We supply fire-fighting equipment to builders of fire trucks and plant protection systems, who bolt it onto their own pipework and wire it to their own control cabinet.
They ask for a remote-controlled fire water monitor that aims and changes its spray by electric drive.

1. Volume: 300 a year.
2. Flow: 1,800 l/min at 8 bar. The spray goes from a straight jet to a fog at least 100° wide, in under 8 s, without cutting the flow.
3. Some customers fit their own nozzle, up to 2,400 l/min at 8 bar. The outlet needs a 2.5 inch NH hose thread, and the monitor must hold that nozzle's reaction.
4. Inlet: DN100 PN16 flange, outside 215 mm, eight 18 mm holes on a 180 mm circle. Working pressure up to 16 bar, proof test at 24 bar.
5. Aim: at least 300° of pan, and from 40° below level to 80° above. Either full sweep takes under 20 s. The aim must stay put with the power off, and all three movements must work by hand.
6. Supply: 24 V DC, 150 W at most in steady running. The motor drivers sit in the customer's cabinet. One cable of 16 cores joins the two.
7. Parked with the nozzle level, it fits within 600 mm high, 450 mm wide and 650 mm long, without the control plug. Mass up to 35 kg.
8. Outdoor use with fresh water and foam additive. Electrics to IP65.
9. Wear parts must be replaceable in a customer's workshop, without cutting or welding.
10. Cost: no more than 2,400 euros for material, bought parts and labour. Tooling made only for this product is capped at 15,000 euros.
11. We are a stainless welding and machining shop, with one TIG welder and no hardening furnace.

**Design reasoning**

**What water and jet ask of the body**

1. *Loads.* At 1,800 l/min the jet pushes back with 30 kg/s × 38 m/s = 1.14 kN. A customer's 2,400 l/min nozzle gives 40 × 40 = 1.6 kN, so 1.6 kN sizes the body. At 16 bar, water pushes each swivel apart with π/4 × 75² × 1.6 = 7.1 kN.

2. *One loop of pipe.* A loop split to both sides balances itself, but needs a second water-carrying elevation swivel and a second set of elbows. With one welder and the cost cap, I take a single loop: nine welds in the whole waterway. A cast waterway would spend the tooling money on large patterns.

3. *Short-radius elbows, 76 × 3 on a 64 radius.* Long-radius elbows (95) would make the monitor about 448 wide and 603 high, beyond the height limit.

4. *The jet line crosses both axes.* The outlet elbow brings the nozzle back over the pan axis. An offset of only 20 mm would load the pan drive with 1,600 × 0.020 = 32 N m.

5. *The neck under the pan swivel.* The reaction acts 401 above the inlet face. At the toe of the upper weld that is 1,600 × 0.307 = 490 N m. The neck there is 76 outside and 64 inside (section modulus 21,400 mm³), which gives 23 MPa.

**Two swivels, one set of pieces**

6. *Balls, not plain rings.* A plain thrust ring would drag with about 7,070 × 0.1 × 0.045 = 32 N m, more than the pan drive's rating. Each housing runs on 48 balls on a 94 circle and 40 on a 78 circle, 45 apart. They carry thrust and tilt and hold the joint together. The thrust is 7,070 / 88 = 80 N a ball. The jet's tilt puts an estimated 700 N on the worst one. We can't harden the races, so they bed in slightly; the lands stand at least 0.15 clear for that.

7. *Screwed spigot.* The stop ring is welded to its pipe, then faced and bored. The spigot with the races is held to it by ten M5 screws. Weld distortion never reaches a race, and a worn spigot can be changed.

8. *Cast housing.* Milling it from solid means a block of 131 × 114 × 87, about 10 kg of stainless, most of it chips. An investment casting with machined bores serves both axes, so one wax tool makes 600 a year.

**Drives that hold without power**

9. *Worm, 60:1.* Spur gears would need a brake on each axis. A single-start worm with a 4.4° lead angle holds by friction. The bronze wheel is hobbed straight across with a standard cutter. The worm beds its own track into it, so the wheel is a wear part.

10. *Torque and speed.*
   - Pan: 1.35 N m × 60 × 0.29 = 23 N m, at 240 / 60 = 4 rpm, or 24°/s. Standing level, it works mainly against friction.
   - Elevation: 2.7 × 60 × 0.27 is just over 43 N m, at 10°/s. Gravity asks at most about 9 kg × 9.81 × 0.25 m + 2 N m for water = 24 N m.
   - Two angular contact bearings per worm take its thrust both ways.

11. *Hand knobs* sit on the worms' free ends. An Oldham disc at the other end takes up misalignment to the gearmotor.

12. *Hard stops.* Bought hardened 6 mm pins in the spigot meet a bridge in the housing. Peak elevation torque gives 82 / 0.052 = 1.6 kN on a pin, 56 MPa in shear and, on an arm of 3.1 mm, about 230 MPa in bending, which hardened steel bears. Proximity sensors tell the cabinet to stop the drives first.

**One throat, every spray shape**

13. *A sliding sleeve round a fixed baffle.* Moving the baffle would change the throat, and with it the flow. The throat is 840 mm². The sleeve's bore leaves π × (40² − 35²) = 1,180 mm² round the baffle, so the throat governs throughout the 30 mm stroke. Flow is 0.93 × 840 mm² × 38.2 m/s = 1,790 l/min at 7.3 bar, which leaves 0.7 bar for the pipework.

14. *Swivelling hose coupling.* It turns on 39 balls, so it draws the nozzle onto its gasket while the actuator stays on top.

15. *Pattern actuator.* A 20 W gearmotor drives an M8 screw through three equal gears: 260 / 60 × 1.25 = 5.4 mm/s, and 2π × 0.5 / 0.00125 × 0.11, about 270 N. The thread locks itself. A hexagon at the rear takes a spanner. The nut ends each stroke on a rubber buffer, where the driver sees the current rise.

**Wiring past two moving axes**

16. All leads run outside the water. A coiled cord follows the elevation, with a connector beside the barrel so that the nozzle comes off. Sensor and motor leads meet in a junction box on the pan worm block. The 16-core control cable hangs from it in a free loop, and the hard stops keep it from being wound up.

**Making**

- Waterway, 304 stainless: flange plasma-cut and turned; neck, outlet and loop flanges turned; stop rings laser-cut; tube sawn; elbows bought. Joint faces are machined after welding.
- Spigots, worms, bearing retainers, couplers, stem and lead screw: turned 304, with milled details where needed; the worms' journals are ground.
- Worm wheels: phosphor bronze, turned and hobbed. Coupler discs and drive nut: turned bronze.
- Nozzle, motor cans and heads, push rod and screw tube: turned 6061, anodised. In nozzle and actuator this keeps mass off the elevation drive.
- Adapters, brackets, saddle, junction box, actuator case and cover: milled 6061. At 300 to 600 a year they justify no casting dies.
- Box lid and strap: laser-cut. Junction board: etched FR4.
- Actuator gears: hobbed, brass with an acetal idler. Post and override hexagon: turned from brass hexagon bar.
- Bumper: compression-moulded EPDM.
- Bought: gearmotors, bearings, balls, seals, stop pins, sensors, glands, connectors, knobs and fasteners.

**Assembly and service**

1. Weld base, loop and outlet; machine their faces, proof-test and coat.
2. Screw each spigot to its ring and fit the wheel.
3. Slide on the housing, feed in the balls and plug the holes.
4. Screw in the worm; add bearings, shims and retainers, then adapter, motor, can and sensors.
5. Screw the loop to the pan housing and the elevation swivel to the loop. Cap the outlet and hold the joined monitor at 24 bar, since balls, screws and seals carry the pressure too. Strap on the junction box, then fit the hand knobs.
6. Build nozzle and actuator, and draw them on with the coupling.
7. Plug in the leads, tie them and close the box.

For service, the pipe beyond the swivel is unbolted, the worm is screwed out and the balls come out through their filling holes. Housing, wheel and spigot then come apart with hand tools.

**Check against the brief**

- Volume of 300: 9 × 300 = 2,700 welds a year fall to the one welder, whose hours aren't worked out yet. No piece we make needs hardening.
- 1,800 l/min at 8 bar: to be tested; it depends on pipe losses staying under 0.7 bar. If they are higher, a thicker flow shim opens the throat.
- Fog: the cone is cut for 120°; to be tested. Pattern change: 30 / 5.4 = 5.6 s at rated speed, against 8 s; whether 270 N moves the sleeve under water is to be worked out and tested. The water keeps flowing meanwhile: met, since the sleeve never closes the throat. There is no pattern position feedback, only the end stops.
- Customer's nozzle: the NH thread is met. At 1.6 kN the neck's wall sees 23 MPa, and the notch at the ring's weld an estimated 120 MPa; that weld and the wear of the ball races are to be tested.
- Inlet flange: 215 outside, eight 18 mm holes on 180, met; its thickness of 16 has yet to be worked out for PN16. 16 bar working and 24 bar proof: to be tested on every welded waterway, and again on every joined monitor.
- Aim: 340° of pan and −45° to +90°, met. Sweeps of 340 / 24 = 14.2 s and 135 / 10 = 13.5 s, under 20 s at rated speed. Swivel friction under pressure must stay below 23 N m in pan and 43 − 24 = 19 N m in elevation, and is to be tested.
- Holding without power: needs a friction coefficient at the worm above cos 20° × tan 4.4° = 0.072; to be tested under truck vibration. If the worms creep, the motors need brakes with a hand release, so that the knobs still turn.
- Hand operation: provided on all three. Knobs and hexagon also turn the gearmotors backwards, so the effort is to be tested. The weight of nozzle and water alone asks 24 / (60 × 0.27) = 1.5 N m at the elevation knob; if the total is too stiff, the knobs must grow.
- Supply: (2.5 + 2.5 + 1.1) A × 24 V = 146 W, about 148 W with sensors and encoders in steady running. That is only 2 W inside the limit, so the motor currents must be measured; if they exceed it, the cabinet mustn't run all three at once. Starting currents reach 4.6 A on each aiming axis, so the cabinet should stagger the starts.
- 16 cores: 6 for motors, 2 for sensor supply, 4 for limits, 4 for encoders, met.
- Size: 511 high, 386 wide and 565 long, met. Mass: about 30 kg estimated, met on that estimate.
- Outdoor use: stainless and anodised aluminium suit fresh water. Foam additive isn't covered yet: the buyer must name it, and seals and anodising be checked against it. The actuator cover's five screws are A2-70 stainless too, since blackened steel ones can rust. IP65: every electrical housing is sealed; to be tested.
- Wear parts: met, wheel and spigot are screwed.
- Cost and tooling: not costed. Before release, material, parts and labour must be added up against 2,400 euros, and wax tool and bumper mould against 15,000. The shared swivel and drive pieces, single loop, unhardened races and milled aluminium serve them.

design.py (build123d, millimetres) builds the pieces and their assembly, and ends with product, the parts list, where each made piece names the folder of its shop programs. Its other words: bodies: what moves as one, the first standing still; joins: how the copies of a body hold; joints: a tree, each at 0 in the pose drawn; stops: copies that meet at the end of a range; couples: gears, screws, belts and cables; springs: their two ends; cables: drawn only; order: each copy with the way it comes from, and how far; show: about six seconds of the product at work; stands: false if it is held, hung or bolted down; mounted: what a wall, door or bench holds; carries: the load of its use; yearly: how many are made in a year; spec: the ratings, loads, sizes and flows of such a product; drives: what moves each axis; tools: tool points with their payload. Part 1 of 3:

FILE: design.py
"""Remote-controlled fire water monitor: pan, elevation and spray pattern, 24 V, 1800 l/min at 8 bar."""
import math
from functools import cache

from build123d import *


# Outlines are lists of (radius, z); a third number is the radius of the arc that leads to that point.
UP, DOWN = (0, 0, 1), (0, 0, -1)
ON_BASE = (Align.CENTER, Align.CENTER, Align.MIN)
NH_D, BASE_M, CAN_M, RETAINER_M, PORT_M, TUBE_M, GLAND_M, SENSOR_M, KNOB_M, STEM_M, SCREW_M, POST_M = 77.9, 76, 51, 32, 25, 20, 12, 12, 10, 10, 8, 6  # threads
PITCH = {3: 0.5, 4: 0.7, 5: 0.8, 6: 1, 8: 1.25, 10: 1.5, 12: 1, 20: 1, 25: 1.5, 32: 1, 51: 1, 76: 1.5, NH_D: 3.387}
EDGE_BREAK, HOLE_BREAK = 0.5, 0.3  # chamfers on the cut edges and small holes that a hand meets


def polar(r, angle, *z):
    return (r * math.cos(math.radians(angle)), r * math.sin(math.radians(angle)), *z)


def drilled(at, along, d, depth, **more):
    return {"at": at, "along": along, "d": d, "depth": depth, **more}


def tapped(at, along, m, thread, depth=None, pitch=None):
    pitch = pitch or PITCH[m]
    return drilled(at, along, round(m - pitch + 0.01, 1), depth or thread + 2 * pitch, tap=m, tap_depth=thread, pitch=pitch)


def thread(male, d, z0, z1, pitch=None):
    return {"male": male, "d": d, "pitch": pitch or PITCH[d], "from": [0, 0, z0], "to": [0, 0, z1]}


def radial(r, angle, z):
    """The mouth and the direction of a hole that points at the z axis."""
    return polar(r, angle, z), polar(-1, angle, 0)


def corners(a, b=None):
    return [(i * a, j * (b or a)) for i, j in ((1, 1), (-1, 1), (-1, -1), (1, -1))]


# ---- Base. Inlet face: DN100 PN16 to JB/T 81, 8 holes of 18 on PCD 180
FLANGE_D, FLANGE_T, FLANGE_BORE, FLANGE_PCD, FLANGE_HOLE = 215, 16, 100, 180, 18
RAISED_D, RAISED_T = 158, 2  # raised face
FLANGE_CLOCK = 27.5  # first bolt hole, from the jet's direction
NECK_D, NECK_SOCKET, NECK_TOP_D = 108, 4, 89
RING_Z, BLEND_Z = 103, 18  # the pan stop ring's upper face; the top of the blend at the neck's foot
FLANGE_OUT = [(RAISED_D / 2, 0), (RAISED_D / 2 + RAISED_T, RAISED_T), (FLANGE_D / 2 - 1, RAISED_T), (FLANGE_D / 2, RAISED_T + 1), (FLANGE_D / 2, FLANGE_T - 1), (FLANGE_D / 2 - 1, FLANGE_T),
              (NECK_D / 2 + 3.5, FLANGE_T), (NECK_D / 2 + 1, BLEND_Z, 2.6)]
FLANGE_IN = [(FLANGE_BORE / 2 + EDGE_BREAK, 0), (FLANGE_BORE / 2, EDGE_BREAK), (FLANGE_BORE / 2, FLANGE_T - NECK_SOCKET), (NECK_D / 2 + 0.15, FLANGE_T - NECK_SOCKET),
             (NECK_D / 2 + 0.15, BLEND_Z - 0.3), (NECK_D / 2 + 0.45, BLEND_Z)]
FLANGE_HOLES = [drilled(polar(FLANGE_PCD / 2, 45 * k, FLANGE_T), DOWN, FLANGE_HOLE, FLANGE_T, countersink=FLANGE_HOLE + 2 * EDGE_BREAK) for k in range(8)]

# ---- Swivel, the same at both axes: z runs from the stop ring's inner face toward the loop, the worm lies on +x
PIPE_D, PIPE_BORE, BEND_R = 76, 70, 64  # short-radius butt-weld elbows
RING_D, RING_T, RING_PCD, RING_HOLE, RING_HOLES = 150, 5.5, 136, 7, 24
# The ring is welded to its pipe and then faced and bored. The spigot is screwed to it, so that no weld distorts a race and a worn spigot can be changed.
PIPE_SEAT, SPIGOT_PILOT, SPIGOT_END, SPIGOT_BORE = 1, 3, 93, 64
TAIL = RING_T - PIPE_SEAT
DRUM_D, DRUM_Z0, DRUM_Z1 = 114, 11, 98
WIDE_BORE, NARROW_BORE, SEAL_BORE, BORE_STEP, SEAL_STEP = 94, 78, 75, 65, 81  # the pressure seal passes wheel and races without touching them
LAND_R, SEAT_R, NOSE_R, TIP_R = WIDE_BORE / 2 - 0.25, NARROW_BORE / 2 - 0.02, NARROW_BORE / 2 - 0.25, SEAL_BORE / 2 - 0.15
# Each race is a pointed arch, so that the balls bear at 45 degrees and not on its edges. The jet's reaction tilts the pan swivel with 400 N m and
# puts 700 N on the worst ball, which beds the unhardened race in by some hundredths. The lands stand 0.15 and more clear, and do not rub when it has.
BALL_D, RACE_R, RACE_SHIFT = 6, 3.06, 0.035
RACE_RELIEF = (3.2, 1.1)  # a groove in the point of each outer race keeps its floor clear of the balls: depth from their centres, and width
RACES = [(WIDE_BORE / 2, 28, 48), (NARROW_BORE / 2, 73, 40)]  # radius, height, balls
PLUG_ANGLES, PLUG_LENGTHS = (133, 148), (8, 16)  # a filling hole for each race
WEEP_D, WEEP_ANGLE, WEEP_Z = 3, 270, (22.5, 79)  # a hole beyond each race lets out old grease, and water that passes the seal
DUST_GROOVE, SEAL_GROOVE = (44.8, 16, 19.4), (34.45, 85.5, 90.3)  # floor radius, from, to; O-rings 89 x 2.5 and 69 x 3.5, squeezed 12 and 13 %
FACE_SEAL_R, FACE_SEAL_DEEP, FOOT_GROOVE = 40.7, 1.9, (38.5, 3.2)  # the housing's recess, and radius and width of the spigot's groove, for O-rings 75 x 2.5
# Hard stops: pins in the spigot run in a groove in the housing's face and meet its bridge, 2 to 2.5 degrees beyond the working range
PAN_RANGE, LIFT_RANGE = (-10, 334), (-52, 88)  # from the pose as drawn
STOP_R, STOP_PIN_D, STOP_PIN_L, STOP_SLOT, STOP_DEEP, BRIDGE, FIRST_PIN = 52, 6, 16, 6.35, 5.5, 165, 12
BRIDGE_HALF = (360 - PAN_RANGE[1] + PAN_RANGE[0]) / 2
STOP_PIN_ANGLES = (FIRST_PIN, FIRST_PIN + 2 * BRIDGE_HALF + LIFT_RANGE[1] - LIFT_RANGE[0])  # the pan has the first pin only
SLOT_HALF = BRIDGE_HALF + math.degrees((STOP_SLOT - STOP_PIN_D) / 2 / STOP_R)
STOP_ARC = [polar(STOP_R, BRIDGE + a) for a in (SLOT_HALF, 180, -SLOT_HALF)]
MAGNET_D, MAGNET_T, MAGNET_ANGLE = 6, 3, 82.5  # in the ring's outer face, between two holes
LID_T, LID_HUB, LID_PILOT, LID_PCD, LID_SCREWS = 7, 3, 4, 101, 10
LID_TOP = DRUM_Z1 + LID_T
LID_ANGLES, FOOT_ANGLES, RING_ANGLES = [[first + 360 / LID_SCREWS * k for k in range(LID_SCREWS)] for first in (90, 0, BRIDGE)]
WORM_X, WORM_Z, BLOCK, BLOCK_END = 55, 47, 38, 45  # centre distance; the worm block's side and half length
MODULE, WHEEL_TEETH, HELIX, BACKLASH = 1.5, 60, 4.4, 0.075  # 60 : 1, self-locking; centre distance, play and run-out take up to 0.07
# The wheel is hobbed straight across, without a throat, and the worm beds its own track into the bronze
WHEEL_Z0, WHEEL_Z1, HUB_Z1, HUB_D, DOG_Z = WORM_Z - 8, WORM_Z + 8, 64, 86, 59.5
WHEEL_R = MODULE * WHEEL_TEETH / math.cos(math.radians(HELIX)) / 2
LEAD = round(2 * math.pi * WHEEL_R / WHEEL_TEETH, 3)
WORM_R = WORM_X - WHEEL_R
# Two angular contact bearings 7001 AC stand face to face in one bore 28 H7. Each retainer is centred in that bore and screwed home on a ledge; shims set the end float
SEAT_D, SEAT_T0, SEAT_T1, END_SHIM, END_FLOAT, LEDGE_T, RETAINER_T, LEAD_IN, SEAT_LEAD_IN = 28.02, 24, 32, 0.5, 0.04, 35, 36.6, 0.5, 0.3
WORM_TRACK = [(8.8, 0), (8.8, 3), (7.6, 3), (7.6, SEAT_T1 - SEAT_T0)]  # an inner ring's outline: its high shoulder faces the worm
BLOCK_BOLTS, NIPPLE_X, BLEND = 14, 65.5, 2
CAST_STOCK = 1  # it stays as a ledge between the block's faced ends and the drum
STOP_SCREW_L, SENSOR_ANGLE, SENSOR_LENGTH, SENSOR_NUT, BRACKET_SCREWS = 12, 10, 54, (17, 4), (44, 56)
SENSOR_FACE = STOP_SCREW_L - RING_T + 1  # each sensor is set 1 from the stop screw's tip
DOG_M, DOG_D, DOG_L, DOG_DEEP, DOG_SCREW_L, DOG_ANGLES = 6, 4, 3, 2.8, 10, range(0, 360, 60)  # six dog-point screws hold the wheel against 200 N m

NECK_Z0, NECK_Z1 = FLANGE_T - NECK_SOCKET, RING_Z - TAIL
NECK_OUT = [(NECK_D / 2 - 0.5, NECK_Z0), (NECK_D / 2, NECK_Z0 + 0.5), (NECK_D / 2, 24), (49.5, 52, -90), (NECK_TOP_D / 2, 82, 93),
            (PIPE_D / 2, NECK_Z1 - 4), (PIPE_D / 2, NECK_Z1 - 0.3), (PIPE_D / 2 - 0.3, NECK_Z1)]  # under the ring it narrows, for the bolts
# Under the ring's fillet weld of 3, where the jet's reaction bends it most, the neck has the spigot's bore; its end is bevelled out to the ring's
NECK_IN = [(FLANGE_BORE / 2, NECK_Z0), (FLANGE_BORE / 2, 22), (SPIGOT_BORE / 2, NECK_Z1 - 10), (SPIGOT_BORE / 2, NECK_Z1 - 3.5), (PIPE_BORE / 2, NECK_Z1 - 0.5), (PIPE_BORE / 2, NECK_Z1)]
RING_BOLT_HOLES = [drilled(polar(LID_PCD / 2, a, RING_T), DOWN, 5.5, RING_T) for a in RING_ANGLES]
MAGNET_POCKET = drilled(polar(RING_PCD / 2, MAGNET_ANGLE, 0), UP, MAGNET_D + 0.1, MAGNET_T, flat=True)
BAND_H = DRUM_Z0 - 0.6  # the spigot's foot shows as a black band between ring and housing
SPIGOT_OUT = [(PIPE_BORE / 2 - 0.65, -SPIGOT_PILOT), (PIPE_BORE / 2 - 0.05, 0.6 - SPIGOT_PILOT), (PIPE_BORE / 2 - 0.05, 0), (DRUM_D / 2 - 0.8, 0), (DRUM_D / 2 - 0.3, 0.5), (DRUM_D / 2 - 0.3, BAND_H - 0.5), (DRUM_D / 2 - 0.8, BAND_H),
              (LAND_R, BAND_H), (LAND_R, WHEEL_Z0 - 2), (LAND_R - 2, WHEEL_Z0), (SEAT_R, WHEEL_Z0), (SEAT_R, HUB_Z1), (NOSE_R, HUB_Z1 + 0.5), (NOSE_R, SEAL_STEP - 3.5), (TIP_R, SEAL_STEP - 2),
              (TIP_R, SPIGOT_END - 1.5), (TIP_R - 0.6, SPIGOT_END)]
SPIGOT_IN = [(SPIGOT_BORE / 2 + 1.3, -SPIGOT_PILOT), (SPIGOT_BORE / 2, SPIGOT_PILOT), (SPIGOT_BORE / 2, SPIGOT_END - 1), (SPIGOT_BORE / 2 + 1, SPIGOT_END)]
SPIGOT_HOLES = [drilled(*radial(SEAT_R, a, DOG_Z), DOG_D + 0.1, DOG_DEEP, flat=True) for a in DOG_ANGLES]
FOOT_HOLES = [*[tapped(polar(LID_PCD / 2, a, 0), UP, 5, BAND_H, BAND_H) for a in FOOT_ANGLES], *[drilled(polar(STOP_R, a, 0), UP, STOP_PIN_D - 0.2, BAND_H, ream=STOP_PIN_D - 0.02) for a in STOP_PIN_ANGLES]]
WHEEL_OUT = [(WHEEL_R + MODULE, WHEEL_Z0), (WHEEL_R + MODULE, WHEEL_Z1), (HUB_D / 2, WHEEL_Z1), (HUB_D / 2, HUB_Z1 - 0.5), (HUB_D / 2 - 0.5, HUB_Z1)]
WHEEL_IN = [(NARROW_BORE / 2 + 0.8, WHEEL_Z0), (NARROW_BORE / 2, WHEEL_Z0 + 0.8), (NARROW_BORE / 2, HUB_Z1)]
WHEEL_HOLES = [tapped(*radial(HUB_D / 2, a, DOG_Z), DOG_M, 6, 6) for a in DOG_ANGLES]
DRUM_IN = [(WIDE_BORE / 2 + 0.6, DRUM_Z0), (WIDE_BORE / 2, DRUM_Z0 + 2), (WIDE_BORE / 2, BORE_STEP), (NARROW_BORE / 2 + 0.8, BORE_STEP), (NARROW_BORE / 2, BORE_STEP + 2), (NARROW_BORE / 2, SEAL_STEP),
           (SEAL_BORE / 2, SEAL_STEP + 4), (SEAL_BORE / 2, DRUM_Z1 - FACE_SEAL_DEEP), (FACE_SEAL_R, DRUM_Z1 - FACE_SEAL_DEEP), (FACE_SEAL_R, DRUM_Z1)]
WORM_WAY = [(0, 0), (SEAT_D / 2, 0), (SEAT_D / 2, LEDGE_T - SEAT_LEAD_IN), (SEAT_D / 2 + SEAT_LEAD_IN, LEDGE_T), (RETAINER_M / 2 - 0.5, LEDGE_T), (RETAINER_M / 2 - 0.5, RETAINER_T),
            (RETAINER_M / 2, RETAINER_T), (RETAINER_M / 2, BLOCK_END), (0, BLOCK_END)]
BLOCK_HOLES = {end: [tapped((WORM_X + x, end * BLOCK_END, WORM_Z + z), (0, -end, 0), 4, 9, 10.5) for x, z in corners(BLOCK_BOLTS)] for end in (1, -1)}
DRUM_HOLES = [*[tapped(polar(LID_PCD / 2, a, DRUM_Z1), DOWN, 5, 9) for a in LID_ANGLES],
              *[tapped(*radial(DRUM_D / 2, a, z), 8, DRUM_D / 2 - r + 3.5, DRUM_D / 2 - r + 5) for (r, z, _), a in zip(RACES, PLUG_ANGLES)],
              *[drilled(*radial(DRUM_D / 2, WEEP_ANGLE, z), WEEP_D, DRUM_D / 2 - r + 1) for (r, _, _), z in zip(RACES, WEEP_Z)],
              *[tapped((-DRUM_D / 2, 0, z), (1, 0, 0), 4, 5.6, 7) for z in BRACKET_SCREWS],
              tapped((NIPPLE_X, 0, WORM_Z + BLOCK / 2), DOWN, 6, 14.5, 16.5)]
LID_PILOT_R, LID_LEAD_IN = SEAL_BORE / 2 - 0.05, 0.8  # pilot and face are cut after the loop is welded
LID_OUT = [(LID_PILOT_R - LID_LEAD_IN, DRUM_Z1 - LID_PILOT), (LID_PILOT_R, DRUM_Z1 - LID_PILOT + LID_LEAD_IN), (LID_PILOT_R, DRUM_Z1), (DRUM_D / 2 - 0.5, DRUM_Z1), (DRUM_D / 2, DRUM_Z1 + 0.5), (DRUM_D / 2, LID_TOP - 0.8),
           (DRUM_D / 2 - 0.8, LID_TOP), (PIPE_D / 2 + LID_HUB, LID_TOP), (PIPE_D / 2, LID_TOP + LID_HUB, 3.1)]
LID_IN = [(SPIGOT_BORE / 2 + 1, DRUM_Z1 - LID_PILOT), (PIPE_BORE / 2, LID_TOP + LID_HUB)]
LID_HOLES = [drilled(polar(LID_PCD / 2, a, DRUM_Z1), UP, 5.5, LID_T) for a in LID_ANGLES]
BRACKET_W, BRACKET_Z0, SHELF_Z1, BRACKET_Z1, BRACKET_X, SHELF_X = 42, 31, 37, 62, 60.5, 78
BRACKET_HOLES = [*[tapped(polar(RING_PCD / 2, a, BRACKET_Z0), UP, SENSOR_M, SHELF_Z1 - BRACKET_Z0, SHELF_Z1 - BRACKET_Z0) for a in (-SENSOR_ANGLE, SENSOR_ANGLE)],
                 *[drilled((BRACKET_X, 0, z), (-1, 0, 0), 4.5, 5) for z in BRACKET_SCREWS]]

# ---- Loop and pose
LOOP_LEAN, ELEVATION, PAN_CLOCK = 10, 4.5, 178
RING_CLOCKS = (42, 0)  # each ring against its housing
SPIGOT_CLOCKS = [BRIDGE - BRIDGE_HALF - FIRST_PIN - end for end in (-PAN_RANGE[0], LIFT_RANGE[1])]
# The working range is 340 degrees of pan and -45 to +90 of elevation. A sensor sees its target from about 3 degrees before each end right up to the hard stop,
# so no limit can be overrun, and the encoder counts the rest. The targets are stop screws; that for +90 is the magnet, read through the ring
STOP_HOLES = (120, 240)
LOOP_Z = RING_Z + LID_TOP + LID_HUB + BEND_R
LIFT_Y = -BEND_R - TAIL  # the outlet elbow brings the jet back over the pan axis
LOOP_Y = LIFT_Y - LID_TOP - LID_HUB
LIFT_X, LIFT_Z = polar(2 * BEND_R, 90 - LOOP_LEAN)[0], LOOP_Z + polar(2 * BEND_R, 90 - LOOP_LEAN)[1]
TUBE_L = -LOOP_Y - BEND_R

# ---- Worm drive, the same at both axes: z runs along the worm from its middle toward the motor
JOURNAL_R, WORM_HALF, SHANK_R, KNOB_NUT, KNOB_END, WORM_END = 6, 15, 7.8, 51, 72, 52
TANG_R, TANG_H, TANG_CONE = 5.5, 4, 1.5  # a cone behind the tang leads the retainer's O-ring onto the journal
WORM_OUT = [(KNOB_M / 2 - 1, -KNOB_END), (KNOB_M / 2, 1 - KNOB_END), (KNOB_M / 2, -KNOB_NUT + 1), (JOURNAL_R - 0.5, -KNOB_NUT + 1), (JOURNAL_R, -KNOB_NUT + 2), (JOURNAL_R, -SEAT_T0), (SHANK_R, -SEAT_T0), (SHANK_R, -WORM_HALF - 3),
            (WORM_R + MODULE, -WORM_HALF), (WORM_R + MODULE, WORM_HALF), (SHANK_R, WORM_HALF + 3), (SHANK_R, SEAT_T0), (JOURNAL_R, SEAT_T0),
            (JOURNAL_R, WORM_END - TANG_H - TANG_CONE), (TANG_R, WORM_END - TANG_H), (TANG_R, WORM_END - 0.3), (TANG_R - 0.3, WORM_END)]
WORM_RELIEF = (3.9, -KNOB_NUT - 1.5, -KNOB_NUT + 1)
JOURNAL_RELIEFS = [(JOURNAL_R - 0.3, z, z + 1.5) for z in (-SEAT_T0 - 1.5, SEAT_T0)]  # the journals are ground
WORM_ROOT_W = LEAD / 2 - 2 * 1.25 * MODULE * math.tan(math.radians(20))
RETAINER_Z0, RETAINER_TOP, NOSE_D, PILOT_D = SEAT_T1 + END_SHIM + END_FLOAT / 2, BLOCK_END + 2, SEAT_D - 0.06, 28.5
RETAINER_OUT = [(NOSE_D / 2 - 0.3, RETAINER_Z0), (NOSE_D / 2, RETAINER_Z0 + 0.3), (NOSE_D / 2, LEDGE_T), (RETAINER_M / 2 - 0.8, LEDGE_T), (RETAINER_M / 2 - 0.8, RETAINER_T + 0.4), (RETAINER_M / 2, RETAINER_T + 1.2),
                (RETAINER_M / 2, BLOCK_END - 1), (RETAINER_M / 2 - 0.8, BLOCK_END - 0.2), (PILOT_D / 2 - 0.03, BLOCK_END - 0.2), (PILOT_D / 2 - 0.03, RETAINER_TOP - 0.4), (PILOT_D / 2 - 0.43, RETAINER_TOP)]
RETAINER_IN = [(JOURNAL_R + 0.6, RETAINER_Z0), (JOURNAL_R + 0.1, RETAINER_Z0 + 0.5), (JOURNAL_R + 0.1, RETAINER_TOP)]
RETAINER_GROOVE = (7.65, 41.5, 44.2)  # for an O-ring 12 x 2
RETAINER_HOLES = [drilled((x, 0, RETAINER_TOP), DOWN, 3, 3) for x in (-11, 11)]  # for a pin spanner
PLATE, PLATE_CORNER, PLATE_Z0, PLATE_Z1, PLATE_BOLTS = 55, 5.5, 65, 78, 22
ADAPTER_BORE, RECESS_D, RECESS_Z, ADAPTER_SEAT = 22, 44, 71, 67
ADAPTER_GROOVE = (25.3, 2, 1.15)  # radius, width and depth, for an O-ring 49 x 1.5; the face on the worm block takes flange sealant
ADAPTER_SCREWS = [drilled((x, y, PLATE_Z1), DOWN, 4.5, PLATE_Z1 - BLOCK_END) for x, y in corners(BLOCK_BOLTS)]
ADAPTER_SINKS = [drilled((x, y, PLATE_Z1), DOWN, 7.5, PLATE_Z1 - ADAPTER_SEAT, flat=True) for x, y in corners(BLOCK_BOLTS)]
ADAPTER_TAPS = [tapped((x, y, PLATE_Z1), DOWN, 4, 8.5) for x, y in corners(PLATE_BOLTS)]
CAN_D, CAN_NECK_D, CAN_FLANGE, CAN_SHOULDER, CAN_SEAM, CAN_END, GLAND_Z, GLAND_FLAT, GLAND_SEAT = 54, 51, 83, 96, 129, 218, 111, 31, 22
GLAND_PITCH, GLAND_STUB = 1.5, 6  # glands M12 x 1.5 to EN 60423
HEAD_BAND, HEAD_BLEND, PLINTH = 33.3, 6, 27.2  # the gland's round boss is milled from a turned band, and stands on a low plinth
MOTOR_FACE, MOTOR_PCD, HEAD_BORE, HEAD_END = 81, 35, 47, 140
MOTOR_L, ENCODER_L, PAN_GEARBOX, LIFT_GEARBOX = 66, 16, 39, 46  # 42 mm planetary gearmotors, 24 : 1 and 61 : 1
# The can's mouth is a cone, rounded into its seat, that eases it over the greased O-ring (ISO 3601-2). The groove lies behind a land, clear of the cone
CAN_SEAT_R, CAN_LEAD_IN, CAN_LEAD_ANGLE, CAN_LEAD_ROUND, HEAD_LAND = 25.9, 1.5, 15, 2, 2
HEAD_GROOVE = (24.7, CAN_SEAM + HEAD_LAND, CAN_SEAM + HEAD_LAND + 2.2)  # thread relief, and seat of an O-ring 49 x 1.5, squeezed 20 %
HEAD_OUT = [(RECESS_D / 2 - 0.5, PLATE_Z1 - 2), (RECESS_D / 2 - 0.04, PLATE_Z1 - 1.5), (RECESS_D / 2 - 0.04, PLATE_Z1), (36, PLATE_Z1), (36, CAN_FLANGE), (CAN_NECK_D / 2, CAN_FLANGE), (CAN_NECK_D / 2, CAN_SHOULDER - 4),
            (CAN_D / 2, CAN_SHOULDER), (HEAD_BAND, CAN_SHOULDER + HEAD_BAND - CAN_D / 2), (HEAD_BAND, GLAND_Z + GLAND_SEAT / 2 + 1), (CAN_D / 2, GLAND_Z + GLAND_SEAT / 2 + 1),
            (CAN_D / 2, CAN_SEAM - 0.3), (CAN_D / 2 - 0.3, CAN_SEAM), (CAN_SEAT_R - 0.1, CAN_SEAM), (CAN_SEAT_R - 0.1, HEAD_GROOVE[1]), (CAN_M / 2, HEAD_GROOVE[2]),
            (CAN_M / 2, HEAD_END - 0.7), (CAN_M / 2 - 0.7, HEAD_END)]
HEAD_IN = [(12.55, PLATE_Z1 - 2), (12.55, MOTOR_FACE), (HEAD_BORE / 2, MOTOR_FACE), (HEAD_BORE / 2, HEAD_END)]
HEAD_HOLES = [*[drilled(polar(MOTOR_PCD / 2, 45 + 90 * k, PLATE_Z1 - 2), UP, 4.5, MOTOR_FACE - PLATE_Z1 + 2) for k in range(4)], *[drilled((x, y, PLATE_Z1), UP, 4.5, CAN_FLANGE - PLATE_Z1) for x, y in corners(PLATE_BOLTS)]]
HEAD_GLAND = tapped((GLAND_FLAT, 0, GLAND_Z), (-1, 0, 0), GLAND_M, 11.5, 13, GLAND_PITCH)
CAP_OUT = [(CAN_D / 2 - 0.3, CAN_SEAM), (CAN_D / 2, CAN_SEAM + 0.3), (CAN_D / 2, CAN_END - 1), (CAN_D / 2 - 1, CAN_END)]
CAP_SLOPE, CAP_TANGENT, CAP_THREAD_Z = math.tan(math.radians(CAN_LEAD_ANGLE)), CAN_LEAD_ROUND * math.tan(math.radians(CAN_LEAD_ANGLE / 2)), HEAD_GROOVE[2] + 0.4
CAP_CONE_END = polar(CAP_TANGENT, CAN_LEAD_ANGLE)
CAP_MOUTH = [(CAN_SEAT_R + CAN_LEAD_IN * CAP_SLOPE, CAN_SEAM), (CAN_SEAT_R + CAP_CONE_END[1], CAN_SEAM + CAN_LEAD_IN - CAP_CONE_END[0]), (CAN_SEAT_R, CAN_SEAM + CAN_LEAD_IN + CAP_TANGENT, CAN_LEAD_ROUND)]
CAP_IN = [*CAP_MOUTH, (CAN_SEAT_R, HEAD_GROOVE[2]), (CAN_M / 2, CAP_THREAD_Z), (CAN_M / 2, HEAD_END + 2), (25, HEAD_END + 2), (25, CAN_END - 3), (0, CAN_END - 3)]
CAP_SLOT, GLAND_RISE, GLAND_SNOUT = (12, 1.6, 0.8), 11, 16
# Oldham coupling: a bronze disc slides on a tang of the worm and, across that, on a tang of the motor's hub; it takes up 0.5 of offset
TANG_W, TANG_PLAY, TANG_GAP, DISC_R, COUPLER_R, COUPLER_Z0, COUPLER_Z1, MOTOR_SHAFT = 5, 0.06, 0.3, 9.5, 10, 55, 71, (4, 3)
DISC_Z0, DISC_Z1 = WORM_END - TANG_H + TANG_GAP, COUPLER_Z0 + TANG_H - TANG_GAP
DISC_OUT = [(DISC_R - 0.5, DISC_Z0), (DISC_R, DISC_Z0 + 0.5), (DISC_R, DISC_Z1 - 0.5), (DISC_R - 0.5, DISC_Z1)]
COUPLER_OUT = [(COUPLER_R - 0.5, COUPLER_Z0), (COUPLER_R, COUPLER_Z0 + 0.5), (COUPLER_R, COUPLER_Z1 - 0.5), (COUPLER_R - 0.5, COUPLER_Z1)]
COUPLER_IN = [(2.95, COUPLER_Z0), (2.95, COUPLER_Z1 - 1.6), (4.55, COUPLER_Z1)]
COUPLER_HOLE = tapped((COUPLER_R, 0, COUPLER_Z1 - 6), (-1, 0, 0), 4, 8.5, 9)  # a set screw on the shaft's flat
KNOB_D, KNOB_HUB, KNOB_HEAD, KNOB_H = 48, 23, 18, 33

# ---- Junction box behind the pan worm block: z runs from its floor to its lid
BOX_L, BOX_W, BOX_H, BOX_FLOOR, BOX_R = 84, 50, 33, 4, 4
ROOM_L, ROOM_W, ROOM_R, ROOM_AT = 65, 41, 4.5, (1, 0)
BOX_Z, BOX_PORT_Z, BOX_LID_T = 60, 18, 4.76
BOX_GROOVE = (2.25, 2, 1.15)  # from the room's wall to its middle, width and depth; the lid closes metal to metal on an O-ring 68 x 1.5
SOCKET_M, SOCKET_AT = 20, (-20, -9.5)  # the socket points outward from the lid, so that plug and cable swing round outside the inlet flange and 110 above its bolts
CONTROL_PLUG_H = 17.6  # the board's mated Micro-Fit 3.0 plug; the socket stands beside it, over low parts, so that the wires of both have room to bend
BOARD_HOLES = (27, 14.5)
BOX_LID_AT, BOARD_AT = corners(BOX_L / 2 - 4, BOX_W / 2 - 4), [(x + ROOM_AT[0], y + ROOM_AT[1]) for x, y in corners(*BOARD_HOLES)]
BOARD_L, BOARD_W, BOARD_T, PAD_Z, PAD_HALF = 62, 37, 1.6, 7, 4  # the board lies on a pad in each corner
BOX_WELLS = [(ROOM_L, 2 * (BOARD_HOLES[1] - PAD_HALF)), (2 * (BOARD_HOLES[0] - PAD_HALF), ROOM_W)]
BOX_TOP_HOLES = [*[tapped((x, y, BOX_H), DOWN, 3, 8.5) for x, y in BOX_LID_AT], *[tapped((x, y, PAD_Z), DOWN, 3, 4.2, 5) for x, y in BOARD_AT]]
STRAP_T, STRAP_BOLTS = 4.76, [(y, 14) for y in (-12, 12)]
BOX_SIDE_HOLES = [tapped((BOX_L / 2, 0, BOX_PORT_Z), (-1, 0, 0), PORT_M, 11.5, 13), *[tapped((-BOX_L / 2, y, z), (1, 0, 0), 4, 6.5, 8) for y, z in STRAP_BOLTS]]
BOX_LID_HOLES = [tapped((*SOCKET_AT, BOX_LID_T), DOWN, SOCKET_M, BOX_LID_T + 2, BOX_LID_T + 3), *[drilled((x, y, BOX_LID_T), DOWN, 3.4, BOX_LID_T + 1) for x, y in BOX_LID_AT]]
PORT_GLAND = (7, 29, 25)  # thread's length, across flats, height

# ---- Outlet and nozzle: z runs along the jet from the elevation axis, y is up. Outlet thread: 2.5 inch NH, 7.5 threads an inch
NH_Z0, NH_Z1, WATER_R = 139, 163.5, 30
OUTLET_OUT = [(PIPE_D / 2 - 0.6, BEND_R), (PIPE_D / 2, BEND_R + 0.6), (PIPE_D / 2, 88), (35.5, 104, -53), (33, 120, 53), (33, 126), (36, 136, 19), (36, NH_Z0 + 2), (NH_D / 2, NH_Z0 + 5), (NH_D / 2, NH_Z1 - 4.5), (36.4, NH_Z1 - 2), (36.4, NH_Z1)]
OUTLET_IN = [(PIPE_BORE / 2, BEND_R), (PIPE_BORE / 2, 84), (WATER_R, 116), (WATER_R, NH_Z1)]
UNION_Z0, UNION_Z1, UNION_R, LUG_R, LUG_SPAN, LUG_CLOCK = 139, 180, 44, 49, 34, 115
GASKET_BORE, GASKET_D, GASKET_T, BASE_Z0 = 65, 81, 4.8, NH_Z1 + 4  # thread gasket 2.5 inch to NFPA 1963, squeezed 17 %
# The coupling swivels on a row of balls, which go in through a plugged hole in a rib: it draws the nozzle onto its gasket with the actuator held on top
UNION_RACE, UNION_PLUG_ANGLE, UNION_GAP = (38, 174, 39), 240 + LUG_SPAN / 4, 0.3
UNION_ARCH = (3.1, 0.045)  # radius and shift of this race's arcs, with room for the hard anodising
UNION_OUT = [(LUG_R - 1.5, UNION_Z0), (LUG_R, UNION_Z0 + 1.5), (LUG_R, UNION_Z1 - 1.5), (LUG_R - 1.5, UNION_Z1)]
UNION_IN = [(NH_D / 2 + 1, UNION_Z0), (NH_D / 2, UNION_Z0 + 1), (NH_D / 2, NH_Z1 - 3), (UNION_RACE[0], NH_Z1 - 3), (UNION_RACE[0], UNION_Z1 - 0.5), (UNION_RACE[0] + 0.5, UNION_Z1)]
UNION_GROOVE = (GASKET_D / 2, NH_Z1 - 4, BASE_Z0 + 1)  # gasket recess to NFPA 1963
UNION_PLUG = tapped(*radial(LUG_R, UNION_PLUG_ANGLE, UNION_RACE[1]), 8, LUG_R - UNION_RACE[0] + 3.5, LUG_R - UNION_RACE[0] + 5)
BASE_R, BAND_Z, BASE_Z1 = 41, 208, 220
COLLAR_R, COLLAR_Z0, COLLAR_Z1 = BASE_R + 1.5, UNION_Z1 + UNION_GAP, UNION_Z1 + 3
BASE_OUT = [(UNION_RACE[0] - 0.6, BASE_Z0), (UNION_RACE[0] - 0.1, BASE_Z0 + 0.5), (UNION_RACE[0] - 0.1, COLLAR_Z0), (COLLAR_R - EDGE_BREAK, COLLAR_Z0), (COLLAR_R, COLLAR_Z0 + EDGE_BREAK),
            (COLLAR_R, COLLAR_Z1 - EDGE_BREAK), (COLLAR_R - EDGE_BREAK, COLLAR_Z1), (BASE_R, COLLAR_Z1), (BASE_R, BAND_Z), (BASE_M / 2, BAND_Z), (BASE_M / 2, BASE_Z1 - 1), (BASE_M / 2 - 1, BASE_Z1)]
BASE_IN = [(WATER_R, BASE_Z0), (WATER_R, BASE_Z1)]
BASE_RELIEF = (36.9, BAND_Z, BAND_Z + 3)
SADDLE_Z0, SADDLE_Z1, SADDLE_R, SADDLE_SPAN, SADDLE_ANGLES = 184, 202, 48, 170, (25, 60, 120, 155)
SADDLE_Z = (SADDLE_Z0 + SADDLE_Z1) / 2
FOOT_W, FOOT_TOP, FOOT_BOLTS = 20, 58.3, [(x, 54) for x in (-5, 5)]
BASE_HOLES = [tapped(*radial(BASE_R, a, SADDLE_Z), 4, 6.2, 7.3) for a in SADDLE_ANGLES]
SADDLE_HOLES = [drilled(*radial(SADDLE_R, a, SADDLE_Z), 4.5, 8, countersink=9) for a in SADDLE_ANGLES]
SADDLE_TAPS = [tapped((x, y, SADDLE_Z0), UP, 5, 9.5) for x, y in FOOT_BOLTS]
BAND_R, BAND_END, MOUTH_R, MOUTH_Z, SPIDER_R, SPIDER_Z1 = 48, 286, 40, 346, 34, 238
FOG = math.tan(math.radians(30))  # the water leaves on a cone of 120 degrees
# The bore bends smoothly into the cone, so that the throat lies near the baffle's rim: 840 mm2, which pass about 1800 l/min at 7.3 bar and a discharge coefficient of 0.93
CONE_W, THROAT_BEND = 8.5, 13
CONE_Z = MOUTH_Z - CONE_W * FOG
BARREL_OUT = [(BAND_R - 3, BAND_Z), (BAND_R - 2, BAND_Z + 1), (BAND_R - 2, BAND_Z + 3), (BAND_R - 0.6, BAND_Z + 3), (BAND_R - 0.12, BAND_Z + 3.5), (BAND_R - 0.12, BAND_END - 1), (BAND_R - 1, BAND_END), (MOUTH_R - 0.12, BAND_END),
              (MOUTH_R - 0.12, MOUTH_Z - 1), (MOUTH_R - 0.5, MOUTH_Z)]
BARREL_IN = [(40.2, BAND_Z), (40.2, BAND_Z + 1.6), (BASE_M / 2, BAND_Z + 1.6), (BASE_M / 2, BASE_Z1 + 4), (SPIDER_R + 0.5, BASE_Z1 + 4), (SPIDER_R, BASE_Z1 + 4.5), (SPIDER_R, SPIDER_Z1), (WATER_R, SPIDER_Z1),
             (WATER_R, CONE_Z - THROAT_BEND * FOG), (WATER_R + THROAT_BEND / 2, CONE_Z + THROAT_BEND / 2 * FOG, THROAT_BEND), (WATER_R + CONE_W, MOUTH_Z)]
GUIDE_GROOVE, SLEEVE_SEAL = (46.5, 277, 283), (36.9, 329, 333.8)  # guide ring; O-ring 74 x 3.5, squeezed 11 %
VANES, VANE_T, SPIDER_HUB, VANE_FILLET = 3, 4, 9, 4.2
SPIDER_OUT = [(SPIDER_R - 0.55, BASE_Z1), (SPIDER_R - 0.05, BASE_Z1 + 0.5), (SPIDER_R - 0.05, SPIDER_Z1 - 0.5), (SPIDER_R - 0.55, SPIDER_Z1)]
STEM_R, STEM_Z1, SHIM_T = 7.5, 344, 1  # the shim sets the flow
STEM_OUT = [(STEM_M / 2 - 1, BASE_Z1 + 1), (STEM_M / 2, BASE_Z1 + 2), (STEM_M / 2, SPIDER_Z1), (STEM_R - 0.04, SPIDER_Z1), (STEM_R - 0.04, STEM_Z1 - 0.5), (STEM_R - 0.54, STEM_Z1)]
STEM_RELIEF, STEM_TAP, STEM_FLATS = (3.9, SPIDER_Z1 - 3, SPIDER_Z1), tapped((0, 0, STEM_Z1), DOWN, 8, 19), (13, 300, 312)
BAFFLE_R, BAFFLE_EDGE, BAFFLE_Z1, BOSS_R, BOSS_Z1, TIP_WASHER = 35, 348.4, 400, 12.5, 408, 1.6
BAFFLE_Z0 = BAFFLE_EDGE - (BAFFLE_R - 9) * FOG
BAFFLE_OUT = [(9, BAFFLE_Z0), (BAFFLE_R, BAFFLE_EDGE), (BAFFLE_R, BAFFLE_Z1 - 2), (BAFFLE_R - 2, BAFFLE_Z1, -2.01), (BOSS_R, BAFFLE_Z1), (BOSS_R, BOSS_Z1 - 1), (BOSS_R - 1, BOSS_Z1)]
BAFFLE_IN = [(STEM_R + 0.5, BAFFLE_Z0), (STEM_R, BAFFLE_Z0 + 0.5), (STEM_R, STEM_Z1 + SHIM_T), (4.25, STEM_Z1 + SHIM_T), (4.25, BOSS_Z1)]
SLEEVE_R, SLEEVE_Z0, SLEEVE_Z1, STROKE, BUMPER_Z0, BEAD = 59, 245, 356, 30, 298, (57.5, 304, 310)
SLEEVE_OUT = [(BAND_R + 2, SLEEVE_Z0), (SLEEVE_R, 268, -34), (SLEEVE_R, SLEEVE_Z1 - 2), (SLEEVE_R - 0.8, SLEEVE_Z1)]
SLEEVE_IN = [(BAND_R + 0.6, SLEEVE_Z0), (BAND_R + 0.1, SLEEVE_Z0 + 1), (BAND_R + 0.1, BAND_END + 1.5), (MOUTH_R + 0.8, BAND_END + 1.5), (MOUTH_R, BAND_END + 3.5), (MOUTH_R, SLEEVE_Z1 - 16 * FOG), (MOUTH_R + 16, SLEEVE_Z1)]
RIM_R, RIM_Z0, RIM_Z1, RIBS, RIB_W, RIB_CLOCK, FOG_TEETH, TOOTH_W = 76, 346, 367, 12, 14, 27, 36, 5.5
GRIP_R, BEAD_R = SLEEVE_R - 0.8, BEAD[0] - 0.6  # as moulded: the rubber is stretched over the sleeve, and its bead drops into the groove
BUMPER = [(GRIP_R, BUMPER_Z0), (62, BUMPER_Z0), (66, BUMPER_Z0 + 7, -8.2), (67, RIM_Z0 - 4), (71, RIM_Z0, 4.1), (RIM_R - 3, RIM_Z0), (RIM_R, RIM_Z0 + 3, -3.01), (RIM_R, RIM_Z1 - 1.5), (RIM_R - 1.5, RIM_Z1), (73, RIM_Z1),
          (GRIP_R, SLEEVE_Z1 + 2), (GRIP_R, BEAD[2] - 0.3), (BEAD_R, BEAD[2] - 1.8), (BEAD_R, BEAD[1] + 0.3), (GRIP_R, BEAD[1] + 0.3)]
RIB = [(62, BUMPER_Z0 + 2), (64, BUMPER_Z0 + 2), (74.5, BUMPER_Z0 + 16, -14.6), (75, RIM_Z0 + 5), (62, RIM_Z0 + 5)]
FOG_TOOTH = [(60, SLEEVE_Z1 + 2), (72.5, RIM_Z1 - 4), (72, RIM_Z1 + 9), (69, RIM_Z1 + 10.5), (60.5, RIM_Z1 - 2)]

# ---- Pattern actuator, on the nozzle's axes
GEAR_TEETH, CASE_LEAN, MOTOR_AT = 18, 206, (0, 86)  # three gears of module 1
IDLER_AT, SCREW_AT = [(MOTOR_AT[0] + polar(n * GEAR_TEETH, CASE_LEAN)[0], MOTOR_AT[1] + polar(n * GEAR_TEETH, CASE_LEAN)[1]) for n in (1, 2)]
POST_ANGLE, SCREW_R = math.degrees(math.atan2(SCREW_AT[1], SCREW_AT[0])), math.hypot(*SCREW_AT)
CASE_Z0, CASE_Z1, CASE_MOTOR_R, CASE_SCREW_R, EAR_R, TAB_Y = 178, 204, 24, 17, 4, 49.4
GEAR_FLOOR, DRIVE_FACE, SPIGOT_D, PATTERN_MOTOR_L = 187, 192, 40, 73
GEAR_Z0, GEAR_Z1, GEAR_SHAFT, IDLER_BORE = CASE_Z0 + 0.3, GEAR_FLOOR - 0.3, (3, 2.5), 4.1
GEAR_ROOM, MOTOR_PILOT_R = (18.2, 11.5), 8.05
# One double-row angular contact bearing 30/6 takes the lead screw's thrust both ways: its inner ring stands between the screw's collar and the pinned gear
THRUST_Z, THRUST_R, THRUST_W, SHOULDER_R, THRUST_WASHER = 188.5, 8.5, 9, 6.8, 1
THRUST_END, THRUST_TRACK = THRUST_Z + THRUST_W, [(4.8, 0), (4.8, THRUST_W)]
TUBE_Z0, TUBE_BOSS_R, TUBE_BOSS_Z, TUBE_BOSS_EDGE = THRUST_END + THRUST_WASHER, 12.5, 209, 1
TUBE_FOOT, TUBE_FLOOR = TUBE_Z0 + 0.5, THRUST_END - 0.2  # the ends of the case's thread and of its core
EARS = [(at[0] + polar(r, a)[0], at[1] + polar(r, a)[1]) for at, r, a in ((MOTOR_AT, CASE_MOTOR_R, 130), (MOTOR_AT, CASE_MOTOR_R, 50), (MOTOR_AT, CASE_MOTOR_R, -30), (SCREW_AT, CASE_SCREW_R, 125), (SCREW_AT, CASE_SCREW_R, 235))]
DRIVE_BOLTS = [(MOTOR_AT[0] + polar(13, a)[0], MOTOR_AT[1] + polar(13, a)[1]) for a in (CASE_LEAN - 90, CASE_LEAN + 90)]
CASE_TAPS = [tapped((*at, CASE_Z0), UP, 3, 8) for at in EARS]
CASE_HOLES = [*[drilled((*at, CASE_Z0), UP, 5.3, SADDLE_Z0 - CASE_Z0) for at in FOOT_BOLTS], *[drilled((*at, GEAR_FLOOR), UP, 3.4, DRIVE_FACE - GEAR_FLOOR, countersink=6.8) for at in DRIVE_BOLTS]]
IDLER_HOLE = drilled((*IDLER_AT, GEAR_FLOOR), UP, 3.8, DRIVE_FACE - GEAR_FLOOR, ream=3.98)
LOCK_Z, LOCK_ANGLES = 200.3, (85, 10)
# The can's socket is stepped: the O-ring passes clear of the set screws' holes, and a cone of 30 degrees behind them eases it into its seat
POT_MOUTH_D, POT_STEP, POT_LEAD_IN, POT_LEAD_ANGLE = 41.2, 198.2, 0.4, 30
POT_SOCKET = [(SPIGOT_D / 2, DRIVE_FACE), (SPIGOT_D / 2, POT_STEP - POT_LEAD_IN / math.tan(math.radians(POT_LEAD_ANGLE))), (SPIGOT_D / 2 + POT_LEAD_IN, POT_STEP),
              (POT_MOUTH_D / 2, POT_STEP), (POT_MOUTH_D / 2, CASE_Z1 - LEAD_IN), (POT_MOUTH_D / 2 + LEAD_IN, CASE_Z1)]
LOCK_HOLES = [tapped((MOTOR_AT[0] + polar(CASE_MOTOR_R, a)[0], MOTOR_AT[1] + polar(CASE_MOTOR_R, a)[1], LOCK_Z), polar(-1, a, 0), 3, 5, 6.5) for a in LOCK_ANGLES]
COVER_Z0, COVER_BOSS_Z, COVER_BOSS_R, CASE_EDGE = 174.5, 167, 12.5, 0.8  # the cover is bedded in flange sealant
COVER_RIM, COVER_RIM_H = [[r - inset for r in GEAR_ROOM] for inset in (0.05, 1.15)], 1.5  # a rim centres it in the gears' room
LIP_SEAL, LIP_SEAL_Z, GEAR_HUB_R, GEAR_HUB_Z, GEAR_PIN = (6, 15, 4), COVER_BOSS_Z + 0.5, 5.5, 172.3, 175.3  # the seal runs on plain round shaft, between the two pin holes
SCREW_GEAR_OUT = [(GEAR_HUB_R - 0.3, GEAR_HUB_Z), (GEAR_HUB_R, GEAR_HUB_Z + 0.3), (GEAR_HUB_R, GEAR_Z1), (4.5, GEAR_Z1), (4.5, THRUST_Z)]
SCREW_GEAR_HOLES = [drilled((0, 0, GEAR_HUB_Z), UP, 5.8, THRUST_Z - GEAR_HUB_Z + 2, ream=6.02), drilled((0, GEAR_HUB_R, GEAR_PIN), (0, -1, 0), 2.5, 2 * GEAR_HUB_R)]
COVER_HOLES = [drilled((*at, COVER_Z0), UP, 3.4, CASE_Z0 - COVER_Z0) for at in EARS]
POT_R, POT_END, POT_GLAND_Z, POT_GLAND_ANGLE = 21, 277, 226, -45
POT_FLAT, POT_SEAT, POT_BAND, POT_BLEND, POT_WAIST = 23.5, 18, 25.5, 7.2, CASE_Z1 + 9  # the gland's pad is milled from a turned band
POT_OUT = [(SPIGOT_D / 2 - 0.55, DRIVE_FACE + 0.3), (SPIGOT_D / 2 - 0.05, DRIVE_FACE + 1.3), (SPIGOT_D / 2 - 0.05, LOCK_Z + 1.3), (POT_MOUTH_D / 2 - 0.05, LOCK_Z + 1.9),
           (POT_MOUTH_D / 2 - 0.05, CASE_Z1), (POT_R + 2, CASE_Z1), (POT_R + 2, CASE_Z1 + 6), (POT_R, POT_WAIST),
           (POT_BAND, POT_WAIST + POT_BAND - POT_R), (POT_BAND, POT_GLAND_Z + POT_SEAT / 2), (POT_R, POT_GLAND_Z + POT_SEAT / 2), (POT_R, POT_END - 5), (POT_R - 5, POT_END, -5.01)]
POT_IN = [(17, DRIVE_FACE + 0.3), (17, POT_END - 5), (0, POT_END - 5)]
POT_GROOVES = [(19, LOCK_Z - 1.6, LOCK_Z + 1.6), (18.8, 194.5, 196.6)]  # set screws, and behind them an O-ring 37 x 1.5
POT_GLAND = tapped((POT_FLAT, 0, POT_GLAND_Z), (-1, 0, 0), GLAND_M, 11, 12.5, GLAND_PITCH)
TUBE_R, TUBE_END, ROD_R, ROD_END, POST_Z, POST_FOOT, POST_AF, ROD_FLAT = 10.5, 258, 6, 273, 266, 57.5, 11.112, 4.5
BUFFER = 2  # the nut ends each stroke on an O-ring 12 x 2 of 90 Shore, which gives the driver 0.1 s to switch off
NUT_Z0, NUT_MID, NUT_Z1 = TUBE_Z0 + BUFFER, 209, 218  # the lead screw locks itself
TUBE_SHOULDER = NUT_Z1 + STROKE + BUFFER
TUBE_OUT = [(9.3, TUBE_Z0), (9.3, TUBE_Z0 + 1), (TUBE_M / 2, TUBE_Z0 + 1.7), (TUBE_M / 2, TUBE_BOSS_Z + 0.2), (TUBE_R, TUBE_BOSS_Z + 0.2), (TUBE_R, TUBE_END - 1), (TUBE_R - 1, TUBE_END)]

TUBE_IN = [(8, TUBE_Z0), (8, TUBE_SHOULDER), (ROD_R + 0.05, TUBE_SHOULDER), (ROD_R + 0.05, TUBE_END)]
TUBE_RELIEF, TUBE_SEAL = (9.3, TUBE_BOSS_Z - 1.8, TUBE_BOSS_Z + 0.2), (7.75, 253, 255.7)  # O-ring 12 x 2
NUT_OUT = [(7.4, NUT_Z0), (7.9, NUT_Z0 + 0.5), (7.9, NUT_Z1 - 0.5), (7.4, NUT_Z1)]
NUT_IN = [(SCREW_M / 2, NUT_Z0), (SCREW_M / 2, NUT_MID), (5.5, NUT_MID), (5.5, NUT_MID + 2), (ROD_R, NUT_MID + 2), (ROD_R, NUT_Z1)]
ROD_SHOULDER, ROD_WAIST_R, ROD_CONE = TUBE_END + 1, 5.6, 1  # the flats end in a shallow waist, whose cone leads the rod's O-ring past their shoulders
ROD_OUT = [(5.3, NUT_MID), (5.3, NUT_MID + 2), (ROD_R, NUT_MID + 2.7), (ROD_R, ROD_SHOULDER - ROD_CONE), (ROD_WAIST_R, ROD_SHOULDER), (ROD_R, ROD_SHOULDER + ROD_CONE), (ROD_R, ROD_END - 0.6), (ROD_R - 0.6, ROD_END)]
ROD_HOLES = [drilled((0, 0, NUT_MID), UP, 8.3, 38), drilled((ROD_FLAT, 0, POST_Z), (-1, 0, 0), 5.3, 2 * ROD_FLAT)]
STUB_Z0, STUB_AF, STUB_PIN = 154, 14.287, 162
SCREW_OUT = [(2.5, 157), (3, 157.5), (3, THRUST_END), (4.7, THRUST_END), (4.7, THRUST_END + 2), (SCREW_M / 2, THRUST_END + 2), (SCREW_M / 2, 243), (3, 244)]
SCREW_RELIEF = (3.1, THRUST_END + 2, THRUST_END + 4)
SCREW_HOLES = [drilled((0, 3, z), (0, -1, 0), 2.5, 6) for z in (STUB_PIN, GEAR_PIN)]
STUB_OUT = [(6.8, STUB_Z0), (8.4, STUB_Z0 + 0.9), (8.4, COVER_BOSS_Z - 1), (4.8, COVER_BOSS_Z - 1), (4.8, COVER_BOSS_Z)]
STUB_HOLES = [drilled((0, 0, COVER_BOSS_Z), DOWN, 6.1, 10.5), drilled((0, STUB_AF / 2, STUB_PIN), (0, -1, 0), 2.5, STUB_AF)]
POST_H = SCREW_R - ROD_FLAT - POST_FOOT
POST_OUT = [(2.3, -8.8), (POST_M / 2, -8.1), (POST_M / 2, 0), (6.5, 0), (6.5, POST_H - 0.7), (5.3, POST_H)]
POST_RELIEF, POST_TAP = (2.3, -1.6, 0), tapped((0, 0, POST_H), DOWN, 5, 8.5)
SLEEVE_HOLES = [drilled(*radial(SLEEVE_R, POST_ANGLE, POST_Z), 14, SLEEVE_R - POST_FOOT, flat=True), tapped(*radial(POST_FOOT, POST_ANGLE, POST_Z), POST_M, 12, 14),
                drilled(*radial(SLEEVE_R, POST_ANGLE, POST_Z + 12), 6, 4), drilled(*radial(SLEEVE_R, 270, BAND_END - 0.5), 3, 12)]  # post seat, its thread, the blind hole ahead of it; and a drain
COIL_D, COIL_WIRE, COIL_TURNS, SENSOR_LEAD, MOTOR_LEAD = 15, 4.5, 33, 4, 5
CORD_GRIP = COIL_WIRE - 0.04  # the glands' claws close on the cord
CONNECTOR_R, CONNECTOR_L, CONNECTOR_GRIP, CONNECTOR_AT = 6.5, 52, 10, (57, -26, 210)


# ---- Features that many pieces share
def section(points, plane=Plane.XZ):
    with BuildSketch(plane) as sketch:
        with BuildLine():
            for a, b in zip(points, [*points[1:], points[0]]):
                if len(b) == 3:
                    RadiusArc(a[:2], b[:2], b[2])
                else:
                    Line(a[:2], b)
        make_face()
    return sketch.sketch


def retraced(points):
    """The same outline from its other end."""
    return [(*a[:2], *[-radius for radius in b[2:]]) for a, b in zip(points[::-1], [(), *points[:0:-1]])]


def wall(outside, inside=None):
    """The half section of a turned piece. Without an inside it is solid; an inside that starts or ends on the axis is blind."""
    foot, head = (0, outside[0][1]), (0, outside[-1][1])
    if not inside:
        return section([*outside, head, foot])
    return section([*outside, *([] if inside[-1][0] else [head]), *retraced(inside), *([] if inside[0][0] else [foot])])


def groove(r, z0, z1, depth=6):
    """Cuts a square groove to radius r: from outside, or with a negative depth from inside."""
    revolve(section([(r, z0), (r + depth, z0), (r + depth, z1), (r, z1)]), Axis.Z, mode=Mode.SUBTRACT)


def races(rows, radius=RACE_R, shift=RACE_SHIFT, outer=False):
    """Cuts ball races: four arcs round each row, with their centres beyond the ball's. An outer race has a relief."""
    half, (deep, width) = math.sqrt(radius ** 2 - shift ** 2) - shift, RACE_RELIEF
    for r, z, _ in rows:
        revolve(section([(r + half, z, radius), (r, z - half, radius), (r - half, z, radius), (r, z + half, radius)]), Axis.Z, mode=Mode.SUBTRACT)
        if outer:
            groove(r + deep, z - width / 2, z + width / 2, -deep)


def drill(holes):
    for hole in holes:
        r, deep = hole.get("ream", hole["d"]) / 2, hole["depth"]
        mouth = [(r, -1)]
        if "tap" in hole:
            mouth = [(hole["tap"] / 2, -1), (hole["tap"] / 2, hole["tap_depth"]), *[(r, hole["tap_depth"])] * (hole["tap_depth"] < deep)]
        if "countersink" in hole:
            mouth = [(hole["countersink"] / 2, 0), (r, hole["countersink"] / 2 - r)]
        plane = Plane(hole["at"], z_dir=hole["along"])
        points = [(0, mouth[0][1]), *mouth, (r, deep), (0, deep + (0 if hole.get("flat") else 0.6 * r))]
        revolve(section(points, Plane(hole["at"], x_dir=plane.x_dir, z_dir=-plane.y_dir)), Axis(hole["at"], hole["along"]), mode=Mode.SUBTRACT)


def socket_for(r, mouth, floor, at=(0, 0)):
    """A round seat with a lead-in."""
    drill([drilled((*at, mouth), UP if floor > mouth else DOWN, 2 * r, abs(floor - mouth), countersink=2 * (r + LEAD_IN), flat=True)])


def threads_of(*holes):
    return [{"male": False, "d": h["tap"], "pitch": h["pitch"], "from": list(h["at"]), "to": list(Vector(h["at"]) + Vector(h["along"]) * h["tap_depth"])} for h in holes if "tap" in h]


def slab(sketch, z0, z1, mode=Mode.ADD):
    extrude(sketch.moved(Pos(0, 0, z0)), z1 - z0, dir=UP, mode=mode)


def trim(sketch, z0, z1):
    """Cuts away what stands outside an outline, between two heights."""
    slab(disc(100) - sketch, z0, z1, Mode.SUBTRACT)


def disc(r, at=(0, 0)):
    with BuildSketch() as sketch:
        with Locations(at):
            Circle(r)
    return sketch.sketch


def rectangle(length, width, radius=0, at=(0, 0)):
    with BuildSketch() as sketch:
        with Locations(at):
            RectangleRounded(length, width, radius) if radius else Rectangle(length, width)
    return sketch.sketch


def hexagon(af):
    with BuildSketch() as sketch:
        RegularPolygon(af / 2, 6, major_radius=False)
    return sketch.sketch


def d_hole(r, flat):
    """Slides onto a shaft with a flat."""
    with BuildSketch() as sketch:
        Circle(r + 0.03)
        with Locations((flat + 0.02 + r, 0)):
            Rectangle(2 * r, 3 * r, mode=Mode.SUBTRACT)
    return sketch.sketch


def kinks(sketch):
    """The corners of a sketch, without the points where one curve runs smoothly into the next."""
    ends = [(edge @ t, edge % t) for edge in sketch.edges() for t in (0, 1)]
    ways = lambda v: [along for at, along in ends if (at - Vector(v)).length < 0.01]
    return [v for v in sketch.vertices() if abs(ways(v)[0].dot(ways(v)[1])) < 0.98]


def involute(module, teeth, backlash, helix=0, turn=0):
    """Involute teeth of 20 degrees, with a tooth on +x."""
    pitch = module * teeth / math.cos(math.radians(helix)) / 2
    pressure = math.atan(math.tan(math.radians(20)) / math.cos(math.radians(helix)))
    base, root, tip = pitch * math.cos(pressure), pitch - 1.25 * module, pitch + module
    roll = lambda r: math.tan(math.acos(min(base / r, 1))) - math.acos(min(base / r, 1))
    half = lambda r: math.degrees(math.pi / 2 / teeth - backlash / 2 / pitch + roll(pitch) - roll(r))
    edges, foot = [], max(root, base)
    for k in range(teeth):
        middle = turn + 360 / teeth * k
        for side in (-1, 1):
            edges.append(Edge.make_three_point_arc(*[polar(r, middle + side * half(r)) for r in (foot, pitch, tip)]))
            if foot > root:
                edges.append(Edge.make_line(*[polar(r, middle + side * half(r)) for r in (root, foot)]))
        edges.append(Edge.make_line(polar(tip, middle - half(tip)), polar(tip, middle + half(tip))))
        edges.append(Edge.make_line(polar(root, middle + half(root)), polar(root, middle + 360 / teeth - half(root))))
    with BuildSketch() as sketch:
        add(Face(Wire(edges)))
    return sketch.sketch


def plate_outline():
    with BuildSketch() as sketch:
        Rectangle(PLATE, PLATE)
        chamfer(sketch.vertices(), PLATE_CORNER)
    return sketch.sketch


def pad_outline(r, face, width, blend):
    """A round shell with a flat pad for a gland on +x."""
    with BuildSketch() as sketch:
        Circle(r)
        with Locations((face / 2, 0)):
            Rectangle(face, width)
        fillet([v for v in kinks(sketch) if v.X < r], blend)
    return sketch.sketch


def turned(outside, inside=None, grooves=(), inner_grooves=(), holes=()):
    with BuildPart() as piece:
        revolve(wall(outside, inside), Axis.Z)
        for each in grooves:
            groove(*each)
        for each in inner_grooves:
            groove(*each, -4)
        drill(holes)
    return piece.part


# ---- Waterway
def make_base_flange():
    return turned(FLANGE_OUT, FLANGE_IN, holes=FLANGE_HOLES)


def make_inlet_neck():
    return turned(NECK_OUT, NECK_IN)


def make_spigot():
    r, width = FOOT_GROOVE
    with BuildPart() as spigot:
        revolve(wall(SPIGOT_OUT, SPIGOT_IN), Axis.Z)
        groove(*DUST_GROOVE)
        groove(*SEAL_GROOVE)
        groove(r - width / 2, 0, FACE_SEAL_DEEP, width)
        races(RACES)
        drill(SPIGOT_HOLES + FOOT_HOLES)
    return spigot.part


def ring_outline(bore):
    with BuildSketch() as sketch:
        Circle(RING_D / 2)
        Circle(bore / 2, mode=Mode.SUBTRACT)
        with PolarLocations(RING_PCD / 2, RING_HOLES):
            Circle(RING_HOLE / 2, mode=Mode.SUBTRACT)
    return sketch.sketch


def make_stop_ring():
    with BuildPart() as ring:
        slab(ring_outline(PIPE_BORE), 0, RING_T)
        for d, size in ((RING_D, EDGE_BREAK), (RING_HOLE, HOLE_BREAK)):
            chamfer([e for e in ring.edges().filter_by(GeomType.CIRCLE) if abs(2 * e.radius - d) < 0.01], size)
        slab(disc(PIPE_D / 2 + 0.15), 0, PIPE_SEAT, Mode.SUBTRACT)
        drill([*RING_BOLT_HOLES, MAGNET_POCKET])
    return ring.part
